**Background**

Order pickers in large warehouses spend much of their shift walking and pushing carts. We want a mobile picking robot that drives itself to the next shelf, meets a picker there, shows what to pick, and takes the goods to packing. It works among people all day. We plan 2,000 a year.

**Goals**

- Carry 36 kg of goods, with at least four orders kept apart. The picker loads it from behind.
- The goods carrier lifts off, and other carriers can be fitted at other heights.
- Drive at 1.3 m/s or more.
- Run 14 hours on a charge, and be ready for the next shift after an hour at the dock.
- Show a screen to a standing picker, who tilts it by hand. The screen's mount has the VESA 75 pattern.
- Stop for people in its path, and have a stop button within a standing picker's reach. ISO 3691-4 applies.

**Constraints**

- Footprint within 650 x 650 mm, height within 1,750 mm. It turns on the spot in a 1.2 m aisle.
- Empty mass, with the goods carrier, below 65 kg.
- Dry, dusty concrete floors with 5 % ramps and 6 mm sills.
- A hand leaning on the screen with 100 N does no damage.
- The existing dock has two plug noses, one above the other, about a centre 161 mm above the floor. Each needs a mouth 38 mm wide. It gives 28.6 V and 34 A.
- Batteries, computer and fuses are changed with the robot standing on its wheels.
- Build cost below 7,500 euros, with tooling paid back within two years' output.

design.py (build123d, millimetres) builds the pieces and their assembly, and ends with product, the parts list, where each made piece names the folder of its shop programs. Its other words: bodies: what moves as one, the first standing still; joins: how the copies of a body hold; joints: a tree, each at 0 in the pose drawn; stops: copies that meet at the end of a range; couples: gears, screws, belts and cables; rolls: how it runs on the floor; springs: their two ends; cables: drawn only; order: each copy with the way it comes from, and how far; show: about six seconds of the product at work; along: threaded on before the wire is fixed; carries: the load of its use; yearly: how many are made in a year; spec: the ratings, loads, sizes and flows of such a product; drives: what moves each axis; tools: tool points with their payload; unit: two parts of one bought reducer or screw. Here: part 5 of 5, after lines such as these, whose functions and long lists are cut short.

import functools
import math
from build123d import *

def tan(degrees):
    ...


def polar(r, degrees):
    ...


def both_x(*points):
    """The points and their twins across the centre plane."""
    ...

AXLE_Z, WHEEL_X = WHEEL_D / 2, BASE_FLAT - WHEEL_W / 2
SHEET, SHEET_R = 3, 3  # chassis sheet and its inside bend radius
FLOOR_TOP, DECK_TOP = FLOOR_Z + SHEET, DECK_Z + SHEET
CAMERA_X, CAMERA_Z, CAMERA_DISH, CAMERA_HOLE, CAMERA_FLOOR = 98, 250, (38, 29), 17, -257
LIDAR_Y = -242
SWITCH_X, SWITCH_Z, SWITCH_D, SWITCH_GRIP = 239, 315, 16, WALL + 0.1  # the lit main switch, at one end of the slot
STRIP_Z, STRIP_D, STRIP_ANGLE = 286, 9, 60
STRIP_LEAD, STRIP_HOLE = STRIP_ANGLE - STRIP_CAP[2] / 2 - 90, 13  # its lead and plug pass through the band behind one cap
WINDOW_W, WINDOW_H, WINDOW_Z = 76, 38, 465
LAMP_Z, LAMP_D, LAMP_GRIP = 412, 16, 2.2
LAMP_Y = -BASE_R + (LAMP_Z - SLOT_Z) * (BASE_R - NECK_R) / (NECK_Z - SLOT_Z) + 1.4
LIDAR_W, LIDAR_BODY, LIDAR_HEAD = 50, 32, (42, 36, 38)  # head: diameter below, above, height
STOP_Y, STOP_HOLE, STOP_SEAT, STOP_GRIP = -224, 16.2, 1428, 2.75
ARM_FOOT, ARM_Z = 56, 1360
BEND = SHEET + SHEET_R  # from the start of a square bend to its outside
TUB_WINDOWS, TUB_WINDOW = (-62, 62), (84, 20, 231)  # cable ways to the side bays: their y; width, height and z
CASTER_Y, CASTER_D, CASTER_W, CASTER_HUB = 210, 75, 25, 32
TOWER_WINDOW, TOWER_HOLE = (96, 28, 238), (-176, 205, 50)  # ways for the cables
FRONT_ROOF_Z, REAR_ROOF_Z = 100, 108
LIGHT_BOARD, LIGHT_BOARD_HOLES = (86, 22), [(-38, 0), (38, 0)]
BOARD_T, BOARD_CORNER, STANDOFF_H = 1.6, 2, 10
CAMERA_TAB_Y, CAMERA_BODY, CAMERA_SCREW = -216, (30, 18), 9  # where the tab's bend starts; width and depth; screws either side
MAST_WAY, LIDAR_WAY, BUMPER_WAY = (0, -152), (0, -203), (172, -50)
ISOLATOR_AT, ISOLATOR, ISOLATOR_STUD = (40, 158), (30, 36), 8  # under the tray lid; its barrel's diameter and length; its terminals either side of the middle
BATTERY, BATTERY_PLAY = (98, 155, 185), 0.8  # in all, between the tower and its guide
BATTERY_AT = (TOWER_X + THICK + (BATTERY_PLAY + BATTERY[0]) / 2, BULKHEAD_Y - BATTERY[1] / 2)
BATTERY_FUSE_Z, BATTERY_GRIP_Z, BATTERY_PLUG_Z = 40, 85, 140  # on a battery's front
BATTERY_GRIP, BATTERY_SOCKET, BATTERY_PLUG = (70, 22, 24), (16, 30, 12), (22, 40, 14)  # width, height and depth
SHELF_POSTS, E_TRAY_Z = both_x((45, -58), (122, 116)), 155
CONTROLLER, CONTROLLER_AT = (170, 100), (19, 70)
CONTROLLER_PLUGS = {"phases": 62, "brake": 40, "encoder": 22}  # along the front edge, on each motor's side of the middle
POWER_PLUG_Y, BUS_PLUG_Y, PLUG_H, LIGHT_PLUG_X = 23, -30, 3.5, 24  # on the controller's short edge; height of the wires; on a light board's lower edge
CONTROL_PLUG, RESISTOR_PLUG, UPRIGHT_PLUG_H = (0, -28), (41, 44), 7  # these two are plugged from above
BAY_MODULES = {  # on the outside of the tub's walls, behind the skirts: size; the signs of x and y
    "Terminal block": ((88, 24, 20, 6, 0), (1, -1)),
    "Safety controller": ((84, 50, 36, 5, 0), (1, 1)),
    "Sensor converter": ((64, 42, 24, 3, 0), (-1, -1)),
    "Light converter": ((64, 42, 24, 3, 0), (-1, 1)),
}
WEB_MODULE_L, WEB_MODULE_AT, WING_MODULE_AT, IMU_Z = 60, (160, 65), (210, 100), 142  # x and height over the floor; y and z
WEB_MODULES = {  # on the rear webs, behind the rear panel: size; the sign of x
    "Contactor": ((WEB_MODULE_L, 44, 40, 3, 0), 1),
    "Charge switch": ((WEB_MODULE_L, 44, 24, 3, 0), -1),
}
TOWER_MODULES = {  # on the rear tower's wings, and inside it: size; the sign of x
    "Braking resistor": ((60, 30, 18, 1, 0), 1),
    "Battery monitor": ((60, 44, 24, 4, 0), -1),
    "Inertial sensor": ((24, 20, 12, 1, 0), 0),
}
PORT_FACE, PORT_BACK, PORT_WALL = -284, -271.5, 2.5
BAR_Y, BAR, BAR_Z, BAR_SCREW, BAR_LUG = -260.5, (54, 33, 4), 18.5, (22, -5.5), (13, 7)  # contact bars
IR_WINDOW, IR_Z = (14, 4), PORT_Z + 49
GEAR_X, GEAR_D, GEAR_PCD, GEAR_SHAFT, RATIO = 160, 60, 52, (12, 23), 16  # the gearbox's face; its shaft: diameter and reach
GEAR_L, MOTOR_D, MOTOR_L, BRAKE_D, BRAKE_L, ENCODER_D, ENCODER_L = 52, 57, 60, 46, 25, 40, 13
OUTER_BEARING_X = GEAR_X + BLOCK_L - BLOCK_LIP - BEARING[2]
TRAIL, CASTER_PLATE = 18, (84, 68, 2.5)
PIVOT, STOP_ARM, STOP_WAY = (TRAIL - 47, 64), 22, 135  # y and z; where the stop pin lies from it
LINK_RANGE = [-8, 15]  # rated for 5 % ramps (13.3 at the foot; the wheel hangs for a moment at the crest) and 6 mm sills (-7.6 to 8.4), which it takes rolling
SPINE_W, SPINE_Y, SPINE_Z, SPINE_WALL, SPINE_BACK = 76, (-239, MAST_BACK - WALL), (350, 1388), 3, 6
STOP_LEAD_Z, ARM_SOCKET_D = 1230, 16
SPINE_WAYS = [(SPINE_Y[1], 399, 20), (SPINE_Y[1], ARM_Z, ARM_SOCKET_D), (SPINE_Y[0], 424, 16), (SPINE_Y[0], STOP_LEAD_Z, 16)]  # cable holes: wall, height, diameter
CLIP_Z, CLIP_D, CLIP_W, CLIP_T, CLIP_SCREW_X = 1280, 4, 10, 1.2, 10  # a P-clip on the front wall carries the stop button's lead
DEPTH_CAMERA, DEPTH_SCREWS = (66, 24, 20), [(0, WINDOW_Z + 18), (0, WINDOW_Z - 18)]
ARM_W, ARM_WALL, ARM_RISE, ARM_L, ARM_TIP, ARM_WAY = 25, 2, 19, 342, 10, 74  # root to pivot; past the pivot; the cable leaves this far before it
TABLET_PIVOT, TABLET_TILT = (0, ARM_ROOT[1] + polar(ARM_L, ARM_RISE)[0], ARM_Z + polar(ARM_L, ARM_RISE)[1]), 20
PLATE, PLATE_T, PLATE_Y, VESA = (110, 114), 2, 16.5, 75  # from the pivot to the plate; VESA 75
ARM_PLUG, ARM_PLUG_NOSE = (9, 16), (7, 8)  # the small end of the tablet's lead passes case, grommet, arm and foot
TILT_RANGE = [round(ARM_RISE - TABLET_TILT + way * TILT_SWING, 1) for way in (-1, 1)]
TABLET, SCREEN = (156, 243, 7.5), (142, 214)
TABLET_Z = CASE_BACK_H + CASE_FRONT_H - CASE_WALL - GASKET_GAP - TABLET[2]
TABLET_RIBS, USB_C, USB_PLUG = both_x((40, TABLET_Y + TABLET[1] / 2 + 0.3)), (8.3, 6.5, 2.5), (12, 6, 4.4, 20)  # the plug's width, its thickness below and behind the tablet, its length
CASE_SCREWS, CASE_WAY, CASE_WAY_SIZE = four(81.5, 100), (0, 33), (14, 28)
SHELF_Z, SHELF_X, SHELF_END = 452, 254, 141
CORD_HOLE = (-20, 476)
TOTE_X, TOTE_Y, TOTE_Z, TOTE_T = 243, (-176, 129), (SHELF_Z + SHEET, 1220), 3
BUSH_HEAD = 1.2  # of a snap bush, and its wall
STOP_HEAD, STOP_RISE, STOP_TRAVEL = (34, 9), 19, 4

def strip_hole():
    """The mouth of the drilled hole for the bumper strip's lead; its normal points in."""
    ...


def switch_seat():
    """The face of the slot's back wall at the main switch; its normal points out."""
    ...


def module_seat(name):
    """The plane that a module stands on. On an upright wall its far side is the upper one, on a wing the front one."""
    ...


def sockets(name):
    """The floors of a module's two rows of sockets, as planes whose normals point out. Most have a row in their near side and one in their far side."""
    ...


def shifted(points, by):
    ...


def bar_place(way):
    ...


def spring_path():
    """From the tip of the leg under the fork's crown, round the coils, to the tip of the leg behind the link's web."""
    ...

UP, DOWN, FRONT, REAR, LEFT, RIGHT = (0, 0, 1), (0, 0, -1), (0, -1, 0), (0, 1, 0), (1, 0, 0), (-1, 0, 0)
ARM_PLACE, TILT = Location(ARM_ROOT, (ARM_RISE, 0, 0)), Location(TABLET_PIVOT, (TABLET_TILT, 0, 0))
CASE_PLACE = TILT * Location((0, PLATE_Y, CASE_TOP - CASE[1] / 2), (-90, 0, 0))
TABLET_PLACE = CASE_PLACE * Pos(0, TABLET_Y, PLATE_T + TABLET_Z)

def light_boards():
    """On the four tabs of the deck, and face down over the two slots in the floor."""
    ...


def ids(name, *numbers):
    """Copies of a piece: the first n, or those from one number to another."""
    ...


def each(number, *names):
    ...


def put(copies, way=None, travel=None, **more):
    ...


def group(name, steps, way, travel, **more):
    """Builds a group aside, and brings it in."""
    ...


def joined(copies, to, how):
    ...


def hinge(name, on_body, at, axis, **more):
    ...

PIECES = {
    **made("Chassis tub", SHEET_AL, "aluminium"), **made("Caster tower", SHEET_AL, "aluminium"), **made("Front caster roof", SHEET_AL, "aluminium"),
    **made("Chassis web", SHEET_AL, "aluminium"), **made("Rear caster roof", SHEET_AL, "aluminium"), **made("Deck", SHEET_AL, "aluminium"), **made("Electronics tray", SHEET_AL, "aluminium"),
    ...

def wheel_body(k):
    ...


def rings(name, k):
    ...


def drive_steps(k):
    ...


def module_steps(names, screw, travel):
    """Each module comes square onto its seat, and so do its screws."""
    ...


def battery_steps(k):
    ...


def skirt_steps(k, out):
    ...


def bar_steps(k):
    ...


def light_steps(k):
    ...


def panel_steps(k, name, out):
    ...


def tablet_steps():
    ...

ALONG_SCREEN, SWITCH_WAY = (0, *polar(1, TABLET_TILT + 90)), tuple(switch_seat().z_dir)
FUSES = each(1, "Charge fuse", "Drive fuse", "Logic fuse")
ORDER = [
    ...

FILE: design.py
    *group("sprung caster", [
        put("Caster fork-1"), put("Kingpin-1", UP, 10),
        *group("swivel", [put("Swivel housing-1"), put(rings("Swivel", 2), DOWN, 30), put("Swivel spacer-1", DOWN, 30), put(rings("Swivel", 1), DOWN, 20), put("Swivel circlip-1", DOWN, 10)], UP, 40),
        put("Kingpin washer-1", UP, 10), put("Kingpin screw with thread lock-1", UP, 20),
        *group("link", [put("Link web-1"), put("Link cheek-1", LEFT, 10), put("Link cheek-2", RIGHT, 10), put("Link bush-1", LEFT, 10), put("Link bush-2", RIGHT, 10), *group("spring", [put("Caster torsion spring-1"), put("Spring arbor-1", LEFT, 40)], UP, 70)], DOWN, 70),
        put(ids("Caster pin", 2), LEFT, 60), put(ids("Pin clip", 4), FRONT, 15),
        put(each(1, "Rear caster wheel", "Rear wheel sleeve"), DOWN, 70), put("Caster axle bolt-1", LEFT, 60), put("Caster axle nut-1", RIGHT, 20)], DOWN, 120),
    put(ids("Swivel screw with thread lock", 4), UP, 20), *drive_steps(1), *drive_steps(2),
    put(ids("Light board", 5, 6), UP, 30), put(ids("Light screw", 9, 12), UP, 20), *module_steps(WEB_MODULES, "Web screw with thread lock", 60), *module_steps(TOWER_MODULES, "Rear tower screw with thread lock", 130),
    *module_steps(BAY_MODULES, "Bay screw with thread lock", 60), put(ids("Skirt pillar with thread lock", 3), LEFT, 60), put(ids("Skirt pillar with thread lock", 4, 6), RIGHT, 60),
    *[step for k in (1, 2) for step in (put(f"Counterweight-{k}", FRONT, 140), put(ids("Weight screw with thread lock", 2 * k - 1, 2 * k), FRONT, 130))],
    *group("charge port", [put("Charge port body-1"), put(ids("Port magnet", 5) + ["Infrared link-1"], REAR, 40), *bar_steps(1), *bar_steps(2), put(ids("Bar screw", 4), REAR, 30),
                           put("Port bracket-1", REAR, 40), put(ids("Port screw", 4), REAR, 20)], FRONT, 60),
    put(ids("Bracket screw with thread lock", 2), UP, 170), put(ids("Tray post", 4), UP, 250), put(ids("Tray post screw with thread lock", 4), DOWN, 20),
    *group("electronics", [put("Electronics tray-1"), put(ids("Module nut", 4), DOWN, 10), put(ids("Controller standoff", 6) + ["Motor slot strip-1"], UP, 15),
                           put("Fuse block-1", UP, 50), put(ids("Module screw with thread lock", 3, 4), UP, 50)], UP, 130),
    put(ids("Tray post screw with thread lock", 5, 8), UP, 60),
    *group("deck", [put("Deck-1"), put(ids("Deck nut", 7), DOWN, 10), put(ids("Deck nut", 8, 9) + ids("Shell standoff", 5) + ids("Lug standoff", 8), UP, 10),
                    put(ids("Lug screw", 8), UP, 15), *[step for k in (1, 2, 3, 4) for step in light_steps(k)],
                    *group("lidar", [put("Lidar plate-1"), put("Lidar scanner-1", UP, 10), put(ids("Lidar screw with nylon patch", 2), DOWN, 15)], DOWN, 110), put(ids("Lidar plate screw with thread lock", 2), DOWN, 20),
                    put(["Radio-1", *ids("Fitting post", 2)], UP, 30), put(ids("Fitting post screw with thread lock", 2), DOWN, 40), put(ids("Radio screw", 2), UP, 20),
                    put(ids("Camera", 2), FRONT, 60), put(ids("Camera screw", 4), REAR, 20), put("Deck bush-1", UP, 15), put("Mast way bush-1", DOWN, 15),
                    put("Battery isolator-1", UP, 50), put("Isolator nut-1", DOWN, 45)], UP, 50),
    put(ids("Deck screw with thread lock", 4) + ids("Tower screw with thread lock", 4), UP, 20),
    *group("band", [put("Band-1"), put("Bumper strip-1", FRONT, 150)], UP, 100), put(ids("Band screw", 5), UP, 50), put("Lidar hood-1", UP, 70), put(ids("Hood screw", 4), UP, 50),
    put("Main switch-1", SWITCH_WAY, 35), put("Main switch nut-1", tuple(-v for v in SWITCH_WAY), 28),
    *group("mast frame", [put("Mast coupling-1"), put("Mast spine-1", UP, 60), put(ids("Spine screw with thread lock", 4), DOWN, 90), put("Depth camera-1", FRONT, 20), put(ids("Depth camera screw", 2), FRONT, 30),
                          put(each(1, "Arm socket", "Spine foot bush"), REAR, 20), put([*ids("Sensor cable bush", 2), "Cable clip-1"], FRONT, 15), put("Clip screw-1", FRONT, 15)], UP, 100),
    put(ids("Coupling screw with thread lock", 4), UP, 80),
    *group("top shell", [put("Top shell-1"), put("Neck window-1", REAR, 20), put("Power button-1", FRONT, 25), put("Power button nut-1", REAR, 15)], UP, 1110),
    put(ids("Shell screw", 4) + ids("Round fitting", 2), UP, 100), put(ids("Fitting screw", 2), UP, 40),
    put("Mast rear cover-1", REAR, 70), put(ids("Rear cover screw", 2), REAR, 20),
    *group("rail", [put("Shelf rail-1"), put(ids("Slot nut", 3, 4), DOWN, 50), put(ids("Slot nut", 2), UP, 820), put("Slot nut-5", UP, 70)], REAR, 40), put(ids("Rail screw with thread lock", 6), REAR, 30),
    *group("mast front", [put("Mast front cover-1"), put(each(1, "Emergency stop body", "Emergency stop button"), UP, 40), put("Emergency stop nut-1", DOWN, 30)], FRONT, 90),
    put(ids("Mast cover screw", 8), REAR, 80),
    # Arm and tablet are hinged on the bench, and the lead is threaded down the arm, small plug first. It is plugged in as the arm is offered to the mast
    put("Arm plug-1", REAR, 20),
    *group("arm", [put("Arm foot-1"), put("Tablet arm-1", REAR, 20), put("Arm grommet-1", (0, *polar(1, ARM_RISE - 90)), 15), put("Arm spacer-1", (0, *polar(1, ARM_RISE)), 25),
                   put("Friction bush-1", LEFT, 15), put("Friction bush-2", RIGHT, 15), *tablet_steps(),
                   *group("tilt bolt", [put("Tilt bolt-1"), put("Disc spring-2", RIGHT, 55), put("Disc spring-1", RIGHT, 55)], LEFT, 55),
                   put("Disc spring-3", RIGHT, 20), put("Disc spring-4", RIGHT, 20), put("Tilt nut-1", RIGHT, 20)], REAR, 25),
    put(ids("Arm screw with thread lock", 4), REAR, 20),
    *group("shelf", [put("Tote shelf-1"), put("Shelf bracket-1", DOWN, 20)], REAR, 60), put(ids("Shelf screw with thread lock", 2) + ids("Shelf bolt with thread lock", 2), REAR, 25),
    # What is changed in service goes into the robot as it stands on its wheels: batteries from the front, covers from the sides, computer, controller and fuses through the tray
    *battery_steps(1), *battery_steps(2), put("Chin cover-1", FRONT, 150), put("Chin cover-2", REAR, 150),
    *panel_steps(1, "Front panel", FRONT), *panel_steps(2, "Rear panel", REAR), *skirt_steps(1, LEFT), *skirt_steps(2, RIGHT),
    put("Computer-1", path=[[0, 0, 206], [0, 340, 0]]), put(ids("Module screw with thread lock", 2), UP, 210),
    put("Motor controller board-1", path=[[0, 0, 207], [0, 280, 0]]), put(ids("Controller screw", 6), UP, 210),
    put(FUSES, path=[[0, 0, 200], [0, 280, 0]]), put("Tray lid-1", UP, 100), put("Lid thumb screw-1", UP, 90),
    *group("tote array", [put("Tote back-1"), put("Tote divider-1", REAR, 30), put(ids("Tote floor", 2), REAR, 430), *[put(each(k, "Tote rivet", "Rivet mandrel"), FRONT, 20) for k in (1, 2)], put("Tote end-1", DOWN, 60), put("Tote end-2", UP, 60),
                          put(ids("Tote side", 2), FRONT, 430)], None, None, path=[[0, 0, 25], [0, 480, 0]]),
    put("Tote latch-1", UP, 40), put("Latch thumb screw-1", REAR, 30),
]

JOINS = [
    *joined(ids("Caster tower", 2), "Chassis tub-1", "weld"), ["Front caster roof-1", "Caster tower-1", "weld"], ["Rear caster roof-1", "Caster tower-2", "weld"],  # TIG fillets
    *joined(ids("Chassis web", 2) + ids("Bay web", 4) + ["Bulkhead-1"], "Chassis tub-1", "weld"), *joined(ids("Chassis web", 2), "Caster tower-2", "weld"),
    *joined(ids("Bay web", 4), "Bulkhead-1", "weld"), *joined(ids("Bay web", 2), "Caster tower-1", "weld"),
    *joined(ids("Link cheek", 2), "Link web-1", "weld"),
    ["Kingpin-1", "Caster fork-1", "weld"], ["Tablet arm-1", "Arm foot-1", "weld"], ["Shelf bracket-1", "Tote shelf-1", "weld"], ["Tablet clevis-1", "Tablet plate-1", "weld"],
    *joined(ids("Floor nut", 2) + ids("Rim nut", 4) + ids("Wall nut", 8) + ids("Cover nut", 10) + ids("Bay nut", 8) + ids("Light standoff", 9, 12) + ids("Lug standoff", 9, 20), "Chassis tub-1", "press"),
    *[[nut, f"Chassis web-{k}", "press"] for k in (1, 2) for nut in ids("Web nut", 2 * k - 1, 2 * k)],
    *joined(ids("Tower nut", 4) + ids("Weight nut", 4), "Caster tower-1", "press"), *joined(ids("Tower nut", 5, 8) + ids("Rear tower nut", 6), "Caster tower-2", "press"),
    *joined(ids("Roof nut", 4) + ids("Bracket nut", 2), "Front caster roof-1", "press"),
    *joined(ids("Module nut", 4) + ids("Controller standoff", 6), "Electronics tray-1", "press"),
    *joined(ids("Deck nut", 9) + ids("Shell standoff", 5) + ids("Lug standoff", 8) + ids("Light standoff", 8), "Deck-1", "press"),
    *joined(ids("Friction bush", 2), "Tablet arm-1", "press"),
    *[[f"Link bush-{k}", f"Link cheek-{k}", "press"] for k in (1, 2)],
    *joined(ids("Case insert", 4), "Tablet case back-1", "press"),  # knurled, and melted in
    *joined(ids("Charge pin", 5), "Contact bar-1", "solder"), *joined(ids("Charge pin", 6, 10), "Contact bar-2", "solder"),
    *[[f"Tyre-{k}", f"Wheel rim-{k}", "overmould"] for k in (1, 2)],
    *joined(ids("Side panel magnet", 3), "Side panel-1", "glue"), *joined(ids("Side panel magnet", 4, 6), "Side panel-2", "glue"), *[[*each(k, "Side panel magnet", "Skirt screw"), "magnet"] for k in range(1, 7)],
    *[[f"Gearbox key-{k}", f"Gearbox output-{k}", "press"] for k in (1, 2)], *[[f"Battery pad-{k}", f"Battery strap-{k}", "glue"] for k in (1, 2)],
    *joined(ids("Swivel bearing outer ring", 2), "Swivel housing-1", "press"),
    # Spring contacts hold fuses and plugs, and they pull out by hand
    *joined(FUSES, "Fuse block-1", "press"), *[[f"{name}-{k}", f"Battery-{k}", "press"] for name in ("Battery fuse", "Battery plug") for k in (1, 2)], ["Arm plug-1", "Arm socket-1", "press"],
    *joined(each(1, "Deck bush", "Mast way bush"), "Deck-1", "snap"), *joined(["Arm socket-1", "Spine foot bush-1", *ids("Sensor cable bush", 2)], "Mast spine-1", "snap"),
    ["Motor slot strip-1", "Electronics tray-1", "snap"], *joined(ids("Wall window strip", 4), "Chassis tub-1", "snap"),
    ["Tower window strip-1", "Caster tower-1", "snap"], *joined(ids("Tower hole strip", 2), "Caster tower-2", "snap"),
    ["Arm grommet-1", "Tablet arm-1", "snap"], *joined(ids("Tote rivet", 2), "Tote floor-1", "stake"),
    *[[f"Rivet mandrel-{k}", f"Tote rivet-{k}", "crimp"] for k in (1, 2)],
    *joined(ids("Port magnet", 5) + ["Infrared link-1"], "Charge port body-1", "glue"), ["Neck window-1", "Top shell-1", "glue"], ["Bumper strip-1", "Band-1", "glue"], ["Screen gasket-1", "Tablet screen-1", "glue"],
    *joined(each(1, "Left light lens", "Right light lens"), "Front panel-1", "glue"), *joined(each(2, "Left light lens", "Right light lens"), "Rear panel-1", "glue"),
    *[[sheet, side, "weld"] for side in ids("Tote side", 2) for sheet in ids("Tote end", 2) + ids("Tote floor", 2) + ["Tote back-1"]],  # ultrasonic spot welds through flanges and flaps
    *[[sheet, end, "weld"] for end in ids("Tote end", 2) for sheet in ("Tote back-1", "Tote divider-1")], *joined(ids("Tote floor", 2), "Tote divider-1", "weld"),  # hot-air fillets along the divider
    ["Tote end-1", "Tote shelf-1", "rests"],  # between the shelf's upstands, with the elastic cord round it
]


def spot(place, *point):
    return tuple((place * Pos(*point)).position)


def socket(name, row, k, at):
    """The floor of a module's socket, and the point straight out of it whose x, y or z is at."""
    plane = Plane(module_seat(name).location * sockets(name)[row][k].location)
    return [tuple(plane.origin), tuple(at if abs(out) > 0.5 else v for v, out in zip(plane.origin, plane.z_dir))]


def onward(corners, *legs):
    """Carries a run on: each leg gives the coordinates that change."""
    for leg in legs:
        corners = [*corners, tuple(leg.get(axis, v) for axis, v in zip("xyz", corners[-1]))]
    return corners


def light_plug(board, side, lead=13):
    """The mouth of a plug on the lower edge of a light board, and a point in front of it."""
    return [spot(light_boards()[board - 1], side * LIGHT_PLUG_X, 1 - LIGHT_BOARD[1] / 2 - run, BOARD_T + 2) for run in (0, lead)]


def cable(d, colour, *corners, tablet=0):
    """A cable along straight runs, whose corners are rounded to three and a half diameters. The first `tablet` corners tilt with the tablet."""
    points = [Vector(corner) for corner in corners]
    ways = [(b - a).normalized() for a, b in zip(points, points[1:])]
    legs = [0, *[3.5 * d * tan(a.get_angle(b) / 2) for a, b in zip(ways, ways[1:])], 0]
    through = [(0, points[0], ways[0])]
    for k, way in enumerate(ways):
        run, bends = (points[k + 1] - points[k]).length, legs[k] + legs[k + 1]
        if run > bends + 1:
            through += [(k, points[k] + way * legs[k], way)] * (k > 0) + [(k + 1, points[k + 1] - way * legs[k + 1], way)] * (k + 1 < len(ways))
        elif 0 < k < len(ways) - 1:
            through.append((k, points[k] + way * run * legs[k] / bends, way))
    through.append((len(ways), points[-1], ways[-1]))
    return {"d": d, "finish": f"{colour} rubber", "through": [["tablet tilt" if k < tablet else "chassis", [round(v, 2) for v in point], [round(v, 3) for v in way]] for k, point, way in through]}


def motor_cables(side, k):
    """Phases, brake and encoder of one motor, from the controller's front edge down through the tray; and the encoder's second output, to the safety controller."""
    leads = [("phases", 5.5, GEAR_X - GEAR_L - MOTOR_L + 12, MOTOR_D), ("brake", 3, GEAR_X - GEAR_L - MOTOR_L - BRAKE_L / 2, BRAKE_D), ("encoder", 4, ENCODER_X, ENCODER_D)]
    for name, d, x, body in leads:
        plug = CONTROLLER_AT[0] + side * CONTROLLER_PLUGS[name]
        yield cable(d, "black", (plug, CONTROLLER_AT[1] - CONTROLLER[1] / 2 + 1, PLUG_Z), (plug, 0, PLUG_Z), (plug, 0, E_TRAY_Z - 13), (side * x, 0, AXLE_Z + 41), (side * x, 0, AXLE_Z + body / 2))
    yield cable(3, "yellow", *onward(bay("Safety controller", 0, k, 196), {"z": AXLE_Z}, {"x": side * ENCODER_X}, {"y": ENCODER_D / 2}))


def bay(name, row, k, x, z=None):
    """From a module in a side bay, in through the wall's window to x."""
    return onward(socket(name, row, k, z or TUB_WINDOW[2] + (4 * (2 * row - 1) if name == "Safety controller" else 0)), {"x": x})


def forward(k, x, z):
    """From the computer's front row to the tower's window."""
    return [*onward(socket("Computer", 0, k, TOP_LANE), {"y": -98}), (x, -120, z)]


def aside(k, y, x):
    """From the computer's rear row, along the gap between computer and controller to x."""
    return onward(socket("Computer", 1, k, TOP_LANE), {"y": y}, {"x": x})


def up_the_mast(x, lane):
    """From the tower's window through the deck, behind the coupling's web and into the spine, in the lower (-1) or upper lane."""
    y, z = MAST_WAY[1] + 4 * lane, SPINE_WAYS[0][1] + 3.5 * lane
    return [(x, y, HIGH_LANE if lane > 0 else LOW_LANE), (x, y, 300), (x, -174 + 4 * lane, 345), (x, -180 + 4 * lane, z)]


def camera_cable(side, k):
    return cable(3.5, "grey", *onward(forward(k, side * 30, HIGH_LANE), {"y": CAMERA_TAB_Y - BEND - CAMERA_BODY[1] / 2}, {"x": side * (CAMERA_X - CAMERA_BODY[0] / 2)}))


def fused(k, x):
    return socket("Fuse block", 1, k, x)


def to_web(name, k, z):
    """Down from z into a socket on top of a module on a web."""
    return socket(name, 1, k, z)[::-1]


def to_wing(name, k, y, z, x=0):
    """Down from z at y, and back into a socket of a module on a wing; x aside of its middle."""
    return [(p[0] + x, *p[1:]) for p in onward(socket(name, 1, k, y), {"z": z})[::-1]]


def from_battery(side, x, y=0):
    """Up from a battery's plug, x outboard of its middle, until it clears the battery's way out."""
    at = side * (BATTERY_AT[0] + x), BATTERY_AT[1] - (BATTERY[1] + BATTERY_PLUG[2]) / 2 + y
    return [(*at, FLOOR_TOP + BATTERY_PLUG_Z + BATTERY_PLUG[1] / 2), (*at, BATTERY_LANE)]


def to_isolator(side):
    """From a hole in the rear tower's wing up to a terminal."""
    x, y = ISOLATOR_AT[0] + side * ISOLATOR_STUD, ISOLATOR_AT[1]
    return [(x, y, TOWER_HOLE[1]), (x, y, DECK_TOP - ISOLATOR[1] - 6)]


def to_board(plug, z, aside=0):
    """Down from z into an upright plug of the controller."""
    x, y = shifted([plug], CONTROLLER_AT)[0]
    return [(x + aside, y, z), (x + aside, y, PLUG_Z - PLUG_H + UPRIGHT_PLUG_H)]


def to_lidar(x):
    return [(x, LIDAR_WAY[1], LOW_LANE), (x, LIDAR_WAY[1], 285), (x, LIDAR_Y + LIDAR_W / 2, 285)]


def to_port(bar, x):
    """From the tower's window over the counterweights, and down in front of them to a contact bar."""
    lug_ = spot(bar_place(bar), BAR_LUG[0], BAR_LUG[1] + 10, -14)
    return [(x, -220, LOW_LANE), (lug_[0], -220, lug_[2]), lug_]


PLUG_Z, PLUG_X, ENCODER_X = E_TRAY_Z + STANDOFF_H + BOARD_T + PLUG_H, CONTROLLER_AT[0] + CONTROLLER[0] / 2 - 1, GEAR_X - GEAR_L - MOTOR_L - BRAKE_L - ENCODER_L / 2
PLUS_Y, MINUS_Y, BUS_Y = (CONTROLLER_AT[1] + y for y in (POWER_PLUG_Y - 3.6, POWER_PLUG_Y + 3.6, BUS_PLUG_Y))
UNDER_LANE, BATTERY_LANE, LOW_LANE, HIGH_LANE, TOP_LANE = 134, 222, 231, 243, 255  # the heights at which cables run: under the tray, over the batteries, and under the deck
SPINE_MID, HOLE_Z, CLIP_Y, STOP_LEAD_END = sum(SPINE_Y) / 2, SPINE_WAYS[0][1], SPINE_Y[0] - CLIP_T - CLIP_D / 2, STOP_SEAT - 21

STOP_LOOP = [(0, CLIP_Y, 1372), (30, CLIP_Y, 1372), (30, -247, 1316), (-30, -247, 1316), (-30, -246, 1360), (0, -246, 1388)]  # slack, to take the front cover off
CORD = [(SHELF_X - SHEET, *CORD_HOLE), (SHELF_X + 22, *CORD_HOLE), (SHELF_X + 10, CORD_HOLE[0] + 70, CORD_HOLE[1] + 14), (SHELF_X + 2, TOTE_Y[1] + 4, CORD_HOLE[1] + 16)]

# Rail      Source                                Feeds
# 27 V      two batteries in series, 32 Ah, each  fuse block, through the isolator in the plus lead and the monitor's shunt in the minus lead; the monitor also reads each battery's thermistor and voltage
#           with its 50 A fuse and keyed plug
# Charge    the port, 34 A on 6 mm2               charge switch and 50 A fuse. The switch blocks the battery's voltage, so the pins are dead off the dock; the computer opens it before it leaves, or if a battery is hot
# 27 V      30 A fuse, contactor in the plus      motor controller, which holds the sum to 20 A: for each motor 7.5 A (19 A peak) on its phases, read by two shunts, and 5 V for encoder and Hall sensors
# Run       7.5 A fuse, main switch at run        both converters, safety controller, and the motor controller's logic, which charges its own capacitors through 440 ohm before the contactor may close
# Push      7.5 A fuse, main switch at push       only the two brakes, 0.3 A each: all else is dead, and the robot rolls by hand
# Go        safety controller, instant output     an input of the motor controller
# Safe      safety controller, delayed outputs    contactor coil; the motor controller's gate drivers and both brake coils. The mirror contact shows a weld
# 24 V      sensor converter, 2.5 A               computer (20 W at most) and lidar (4 W), whose safety outputs switch this rail into the safety controller
# 5 V 6 A   light converter                       six light boards in a chain (0.3 A each at most) and, through the socket at the arm's root, the tablet (8 W at most)
# 5 V 2 A   the computer's ports                  two cameras, depth camera, inertial sensor, radio, infrared link, power button, data of the lights
# Stop      stop button (2 NC), bumper strip and the lidar's protective field go to the safety controller, which the computer resets. Each takes Go away, and the motors brake at 1 m/s2, or as hard as
#           the tyres grip, still steering. Safe falls at rest (stop category 1), and at once if the speed that the safety controller reads from both encoders doesn't fall, whatever the processors do
# Field     the safety controller chooses it by that speed. Each is long enough for the empty robot down a 5 % ramp on a dusty floor (friction 0.3: 0.2 m/s2, to be tested), with 0.15 s to react and 0.1 m over
#           up to m/s   0.1     0.3   0.6   0.9   1.2   1.35     At 0.1 m/s the field is muted, to dock and to draw up to a rack or a picker; the bumper strip stays on
#           metres      muted   0.4   1.1   2.3   3.9   4.9
# Braking   above 31 V a comparator on the motor controller switches the braking resistor in: 200 W, and 100 J a stop
# Mean over a shift, driving a third of the time: computer 12, lidar 4, tablet 4, lights 2, cameras and radio 5, converter losses 4, contactor and both controllers 7,
# brakes 3 (held at half voltage, and only while it drives), motors 14: 55 W, which 90 % of 819 Wh gives for 13.4 hours
# The power button wakes the computer and puts it to sleep; the main switch turns the robot off; the isolator is opened for service and shipping.
CABLES = [
    cable(4.2, "red", *from_battery(1, -6), *both_x((84, -229, BATTERY_LANE)), *from_battery(-1, -6)[::-1]),  # series link
    cable(4.2, "red", *onward(from_battery(1, 6), {"y": -30}, {"y": 0, "z": TOWER_HOLE[1]}, {"y": ISOLATOR_AT[1]}), *to_isolator(1)),  # battery plus
    cable(4.2, "red", *onward(fused(6, -128), {"z": TOWER_HOLE[1]}, {"y": ISOLATOR_AT[1]}), *to_isolator(-1)),
    cable(4.2, "black", *onward(from_battery(-1, 6), {"y": -30}, {"x": -152, "y": 10, "z": 186}, {"y": 110}), (-125, 156, 186), *to_wing("Battery monitor", 3, 156, 186)),  # battery minus
    cable(4.2, "black", *onward(fused(4, -156), {"y": 108, "z": 176}, {"x": -128, "y": 163}), *to_wing("Battery monitor", 2, 163, 176)),
    cable(2.5, "grey", *from_battery(1, 0, -3), (84, -235, BATTERY_LANE), *onward([(-110, -235, BATTERY_LANE)], {"x": -148, "y": -195}, {"y": -30}, {"x": -168, "y": 10, "z": 178}, {"y": 171}), *to_wing("Battery monitor", 1, 171, 178, 2)),  # thermistors
    cable(2.5, "grey", *onward(from_battery(-1, 0, 3), {"y": -30}, {"x": -146, "y": 10, "z": 196}, {"y": 164}), *to_wing("Battery monitor", 1, 168, 184, -2)),
    cable(4.2, "red", *onward(fused(5, -140), {"x": -146, "y": 120, "z": 156}), *to_web("Charge switch", 0, 156)),  # charge plus
    cable(4.2, "red", *onward(socket("Charge switch", 1, 1, 166), {"y": 40}, {"y": -30, "z": 237}, {"y": -104}, {"x": -39, "z": LOW_LANE}), *to_port(-1, -39)),
    cable(4.2, "black", *onward(fused(3, -140), {"z": 237}, {"y": -97}, {"x": -29, "z": LOW_LANE}), *to_port(1, -29)),  # charge minus
    cable(4.2, "red", *onward(fused(1, -140), {"z": UNDER_LANE}, {"x": WEB_MODULE_AT[0]}, {"y": 110, "z": 158}), *to_web("Contactor", 1, 158)),  # drive plus
    cable(4.2, "red", *onward(socket("Contactor", 1, 2, PLUG_Z), {"y": PLUS_Y}, {"x": PLUG_X})),
    cable(4.2, "black", *onward(fused(2, -140), {"z": UNDER_LANE}, {"x": 139}, {"y": MINUS_Y}, {"z": PLUG_Z}, {"x": PLUG_X})),  # drive minus
    *motor_cables(-1, 2), *motor_cables(1, 1),
    cable(3, "black", *onward(to_board(RESISTOR_PLUG, 190)[::-1], {"x": 118}, {"y": 170}), *to_wing("Braking resistor", 0, 170, 190)),  # braking resistor
    cable(4, "black", *onward(fused(0, -140), {"z": UNDER_LANE}, {"x": 192}, {"y": -27}), *bay("Terminal block", 1, 5, 192)[::-1]),  # logic supply
    cable(4, "black", *onward(bay("Terminal block", 1, 3, BUMPER_WAY[0] - 4), {"y": BUMPER_WAY[1] - 1, "z": SWITCH_Z}), *[spot(switch_seat().location, 0, 0, z) for z in (-50, -24)]),  # main switch
    cable(3.5, "black", *onward(bay("Terminal block", 1, 1, 170), {"x": 140, "y": -62}), *bay("Sensor converter", 1, 1, -190)[::-1][1:]),  # converter supplies
    cable(3.5, "black", *onward(bay("Terminal block", 1, 0, 170), {"x": 140, "y": -68}, {"x": -176, "z": 227}, {"y": 30}), *bay("Light converter", 1, 1, -176)[::-1]),
    cable(3, "black", *onward(bay("Terminal block", 1, 2, 199, 226), {"y": -45, "z": 216}, {"y": 10}), *bay("Safety controller", 0, 0, 199)[::-1]),  # safety controller's supply
    cable(3, "black", *onward(bay("Terminal block", 1, 4, 150), {"y": 42, "z": 218}), *to_board(CONTROL_PLUG, 218, -2)),  # run and push, to the motor controller
    cable(2.5, "yellow", *bay("Safety controller", 0, 3, 160), (100, 42, 212), *to_board(CONTROL_PLUG, 212, 2)),  # go and safe, to the motor controller
    cable(2.5, "yellow", *bay("Safety controller", 0, 4, 174), *to_web("Contactor", 0, 227)),  # contactor coil and mirror contact
    cable(4, "yellow", *onward(bay("Safety controller", 1, 0, 146), {"y": -10, "z": 240}, {"y": -86}, {"x": 4, "z": LOW_LANE}), *up_the_mast(4, -1), (4, STOP_Y - 2, HOLE_Z - 3.5),
          (4, STOP_Y - 2, STOP_LEAD_Z - 60), (0, STOP_Y - 5, STOP_LEAD_Z - 9), (0, -247, STOP_LEAD_Z + 7), (0, CLIP_Y, CLIP_Z - 15), *STOP_LOOP, (0, -246, STOP_LEAD_END), (0, STOP_Y - 4.5, STOP_LEAD_END)),  # stop button
    cable(3, "yellow", *onward(bay("Safety controller", 1, 1, 156), {"y": 20, "z": 246}, {"y": -94}, {"x": 12, "z": LOW_LANE}), *to_lidar(12)),  # protective field, and its choice
    cable(3, "yellow", *onward(bay("Safety controller", 1, 2, BUMPER_WAY[0] + 3), {"y": 36, "z": 246}, {"y": BUMPER_WAY[1] + 2}, {"z": STRIP_Z}), (200, -90, STRIP_Z), (*polar(240, STRIP_LEAD), STRIP_Z), tuple(strip_hole().origin)),  # bumper strip
    cable(2.5, "yellow", *onward(aside(6, 8, 140), {"y": 76}), *bay("Safety controller", 1, 3, 185)[::-1]),  # state and reset of the safety controller
    cable(4, "black", *onward(bay("Sensor converter", 1, 0, -195), {"x": -150, "y": -42, "z": TOP_LANE}), *socket("Computer", 0, 0, TOP_LANE)[::-1]),  # computer supply
    cable(3, "black", *onward(bay("Sensor converter", 1, 2, -19)), *to_lidar(-19)),  # lidar supply
    cable(4, "blue", *forward(2, -12, LOW_LANE), *to_lidar(-12)),  # lidar data
    camera_cable(-1, 1), camera_cable(1, 6),
    cable(3.5, "grey", *forward(4, -4, HIGH_LANE), *up_the_mast(-4, 1), (-4, SPINE_MID + 2, HOLE_Z + 3.5), (-3, SPINE_MID - 2, 426), (-3, -254, 426), (-16, -249, 443), (-16, -249, WINDOW_Z - DEPTH_CAMERA[1] / 2)),  # depth camera
    cable(2.5, "grey", *forward(3, -4, LOW_LANE), *up_the_mast(-4, -1), (-4, SPINE_MID - 8, HOLE_Z - 3.5), (0, SPINE_MID - 10, 420), (0, -246, 420), (0, -256, LAMP_Z), (0, LAMP_Y + 13, LAMP_Z)),  # power button
    cable(2.5, "grey", *onward(forward(5, 20, 234), {"y": -242}), (0, -257, 217), (0, -266, IR_Z), (0, PORT_FACE + PORT_WALL + 6, IR_Z)),  # infrared link
    cable(3, "grey", *onward(aside(3, 14, -122), {"y": 104}), *socket("Radio", 0, 0, 114)[::-1]),  # radio
    cable(3, "grey", *onward(aside(7, 0, 124), {"z": PLUG_Z}, {"y": BUS_Y}, {"x": PLUG_X})),  # bus to the motor controller
    cable(2.5, "grey", *onward(aside(0, -4, -182), {"y": 110, "z": 172}, {"y": 178}), *to_wing("Battery monitor", 0, 178, 172)),  # bus to the battery monitor
    cable(2.5, "grey", *onward(aside(1, 2, -168), {"x": -174, "y": 110, "z": 200}), *to_web("Charge switch", 2, 200)),  # inhibit of the charge switch
    cable(2.5, "grey", *onward(aside(2, 8, -132), {"y": 110}, {"y": 172, "z": 192}, {"x": -60}), *socket("Inertial sensor", 1, 0, 192)[::-1]),  # inertial sensor
    # The chain of lights: data go in at a board's plug 1 and out at its plug -1, and the supply comes from the far end
    cable(3, "white", *onward(socket("Computer", 0, 7, TOP_LANE), {"x": 110}, {"y": -110}), (165, -150, 226), *light_plug(1, 1)[::-1]),
    cable(3, "white", *light_plug(1, -1), *both_x((116, -240, 227)), *light_plug(2, 1)[::-1]),
    cable(3, "white", *light_plug(2, -1), (-194, -140, 226), (-194, -110, 250), (-194, 110, 250), (-194, 140, 226), *light_plug(3, 1)[::-1]),
    cable(3, "white", *light_plug(3, -1, 40), (-116, 205, 110), *light_plug(6, 1, 31)[::-1]),
    cable(3, "white", *light_plug(6, -1, 20), (-164, 194, 150), (-110, 180, 205), (110, 180, 205), (164, 194, 150), *light_plug(5, 1, 20)[::-1]),
    cable(3, "white", *light_plug(5, -1, 31), (116, 205, 110), *light_plug(4, 1, 40)[::-1]),
    cable(3, "white", *light_plug(4, -1, 21), (110, 170, 218), (-160, 170, 218), (-188, 120, 218), *bay("Light converter", 1, 0, -188)[::-1]),
    # The tablet's supply: up the mast to the socket at the arm's root, and on through the arm
    cable(3.5, "black", *onward(bay("Light converter", 1, 2, -186), {"y": 0, "z": HIGH_LANE}, {"y": -86}, {"x": 4}), *up_the_mast(4, 1), (4, SPINE_MID - 1, HOLE_Z + 3.5),
          (4, SPINE_MID - 1, ARM_Z - 120), (0, STOP_Y - 4, ARM_Z - 40), (0, STOP_Y - 4, ARM_Z), (0, SPINE_Y[1] - ARM_PLUG_NOSE[1] - 4, ARM_Z)),
    cable(3.5, "black", spot(TABLET_PLACE, 0, TABLET[1] / 2 + USB_PLUG[1] - USB_PLUG[3], -2.5), *[spot(CASE_PLACE, CASE_WAY[0], CASE_WAY[1] - 4, z) for z in (PLATE_T + TABLET_Z - 2.5, -30)],
          *[spot(ARM_PLACE, 0, *p) for p in ((ARM_L - ARM_WAY, -62), (ARM_L - ARM_WAY, 0), (40, 0))], *[(0, SPINE_Y[1] + BUSH_HEAD + ARM_PLUG[1] + run, ARM_Z) for run in (6, 0)], tablet=3),
    cable(6, "black", *CORD, *[(-x, y, z) for x, y, z in CORD[::-1]]),
]

product = {
    "name": "Warehouse picking mobile robot",
    "yearly": 2000,
    "pieces": PIECES,
    "bodies": {
        "chassis": ["Chassis tub-1"],
        "left wheel": wheel_body(1), "right wheel": wheel_body(2), "left rotor": ["Motor rotor-1"], "right rotor": ["Motor rotor-2"],
        "front swivel": ["Front caster fork-1"], "front caster wheel": ["Front caster wheel-1"],
        "rear swivel": each(1, "Caster fork", "Kingpin", "Swivel spacer", "Kingpin washer", "Kingpin screw with thread lock", "Spring arbor", "Caster torsion spring") + ids("Swivel bearing inner ring", 2) + ids("Caster pin", 2) + ids("Pin clip", 4),
        "rear link": each(1, "Link web", "Rear wheel sleeve", "Caster axle bolt", "Caster axle nut") + ids("Link cheek", 2) + ids("Link bush", 2),
        "rear caster wheel": ["Rear caster wheel-1"],
        "tablet tilt": each(1, "Tablet clevis", "Tablet plate", "Tablet case back", "Tablet", "Tablet screen", "Tablet plug", "Screen gasket", "Tablet case bezel", "Tilt bolt", "Tilt nut") + ids("Disc spring", 4)
        + ids("Case insert", 4) + ids("Case screw", 4) + ids("Plate screw", 4),
        "stop button": ["Emergency stop button-1"],
    },
    "joins": JOINS,
    "joints": [
        *[hinge(f"{side} {part}", "chassis", (way * x, 0, AXLE_Z), LEFT) for side, way in (("left", 1), ("right", -1)) for part, x in (("wheel", OUTER_BEARING_X), ("rotor", GEAR_X - GEAR_L))],
        hinge("front swivel", "chassis", (0, -CASTER_Y, FRONT_ROOF_Z - 9), UP),
        hinge("front caster wheel", "front swivel", (0, TRAIL - CASTER_Y, CASTER_D / 2), LEFT),
        hinge("rear swivel", "chassis", (0, CASTER_Y, REAR_ROOF_Z), UP),
        hinge("rear link", "rear swivel", (0, CASTER_Y + PIVOT[0], PIVOT[1]), LEFT, range=LINK_RANGE),  # it drops below level only over a dip in the floor
        hinge("rear caster wheel", "rear link", (0, CASTER_Y + TRAIL, CASTER_D / 2), LEFT),
        hinge("tablet tilt", "chassis", TABLET_PIVOT, LEFT, range=TILT_RANGE, holds_by=["Friction bush-1", "Tablet clevis-1"]),
        {"name": "stop button", "type": "slide", "on": "chassis", "moves": "stop button", "at": [0, STOP_Y, STOP_SEAT + STOP_RISE], "axis": list(DOWN), "range": [0, STOP_TRAVEL]},
    ],
    "stops": [{"joint": "rear link", "at": end, "between": ["Link cheek-1", "Caster pin-2"]} for end in LINK_RANGE]
    + [{"joint": "tablet tilt", "at": end, "between": ["Tablet clevis-1", "Tablet arm-1"]} for end in TILT_RANGE],
    "springs": [{"copy": "Caster torsion spring-1", **{end: [body, list(tip + Vector(0, CASTER_Y + PIVOT[0], PIVOT[1]))] for end, body, tip in zip(("from", "to"), ("rear swivel", "rear link"), spring_path()[::2])}}],
    "couples": [{"follows": f"{side} rotor", "drive": f"{side} wheel", "ratio": RATIO, "between": each(k, "Motor rotor", "Gearbox output"), "unit": True} for k, side in ((1, "left"), (2, "right"))],
    "drives": [{"joint": f"{side} wheel", "by": each(k, "Motor stator", "Motor rotor"), "rated": 6, "peak": 15, "speed": 1120, "brake": True} for k, side in ((1, "left"), (2, "right"))],
    "rolls": {"along": list(FRONT), "wheels": [["left wheel", "Tyre-1"], ["right wheel", "Tyre-2"], ["front caster wheel", "Front caster wheel-1"], ["rear caster wheel", "Rear caster wheel-1"]]},
    "tools": [{"on": "Tote shelf-1", "at": [0, sum(TOTE_Y) / 2, TOTE_Z[0]], "payload_kg": 36}],
    "carries": [{"on": ["Tote end-1", *ids("Tote floor", 2)], "newtons": 353}],
    "cables": CABLES,
    "order": ORDER,
    "show": [
        {"move": {"roll": 700}, "seconds": 2},
        {"light": True, "move": {"tablet tilt": 22}, "seconds": 1},
        {"move": {"tablet tilt": 0, "rear link": 10}, "seconds": 1},
        {"move": {"rear link": 0, "front swivel": 180, "rear swivel": 180}, "seconds": 1},
        {"move": {"roll": 0}, "seconds": 1.5},
    ],
    "spec": {"size": [518, 579, 1575], "grams": 50000, "volts": 27, "watts": 55, "run_hours": 13.4, "mates": [["Tablet plate-1", "VESA 75"]]},
}
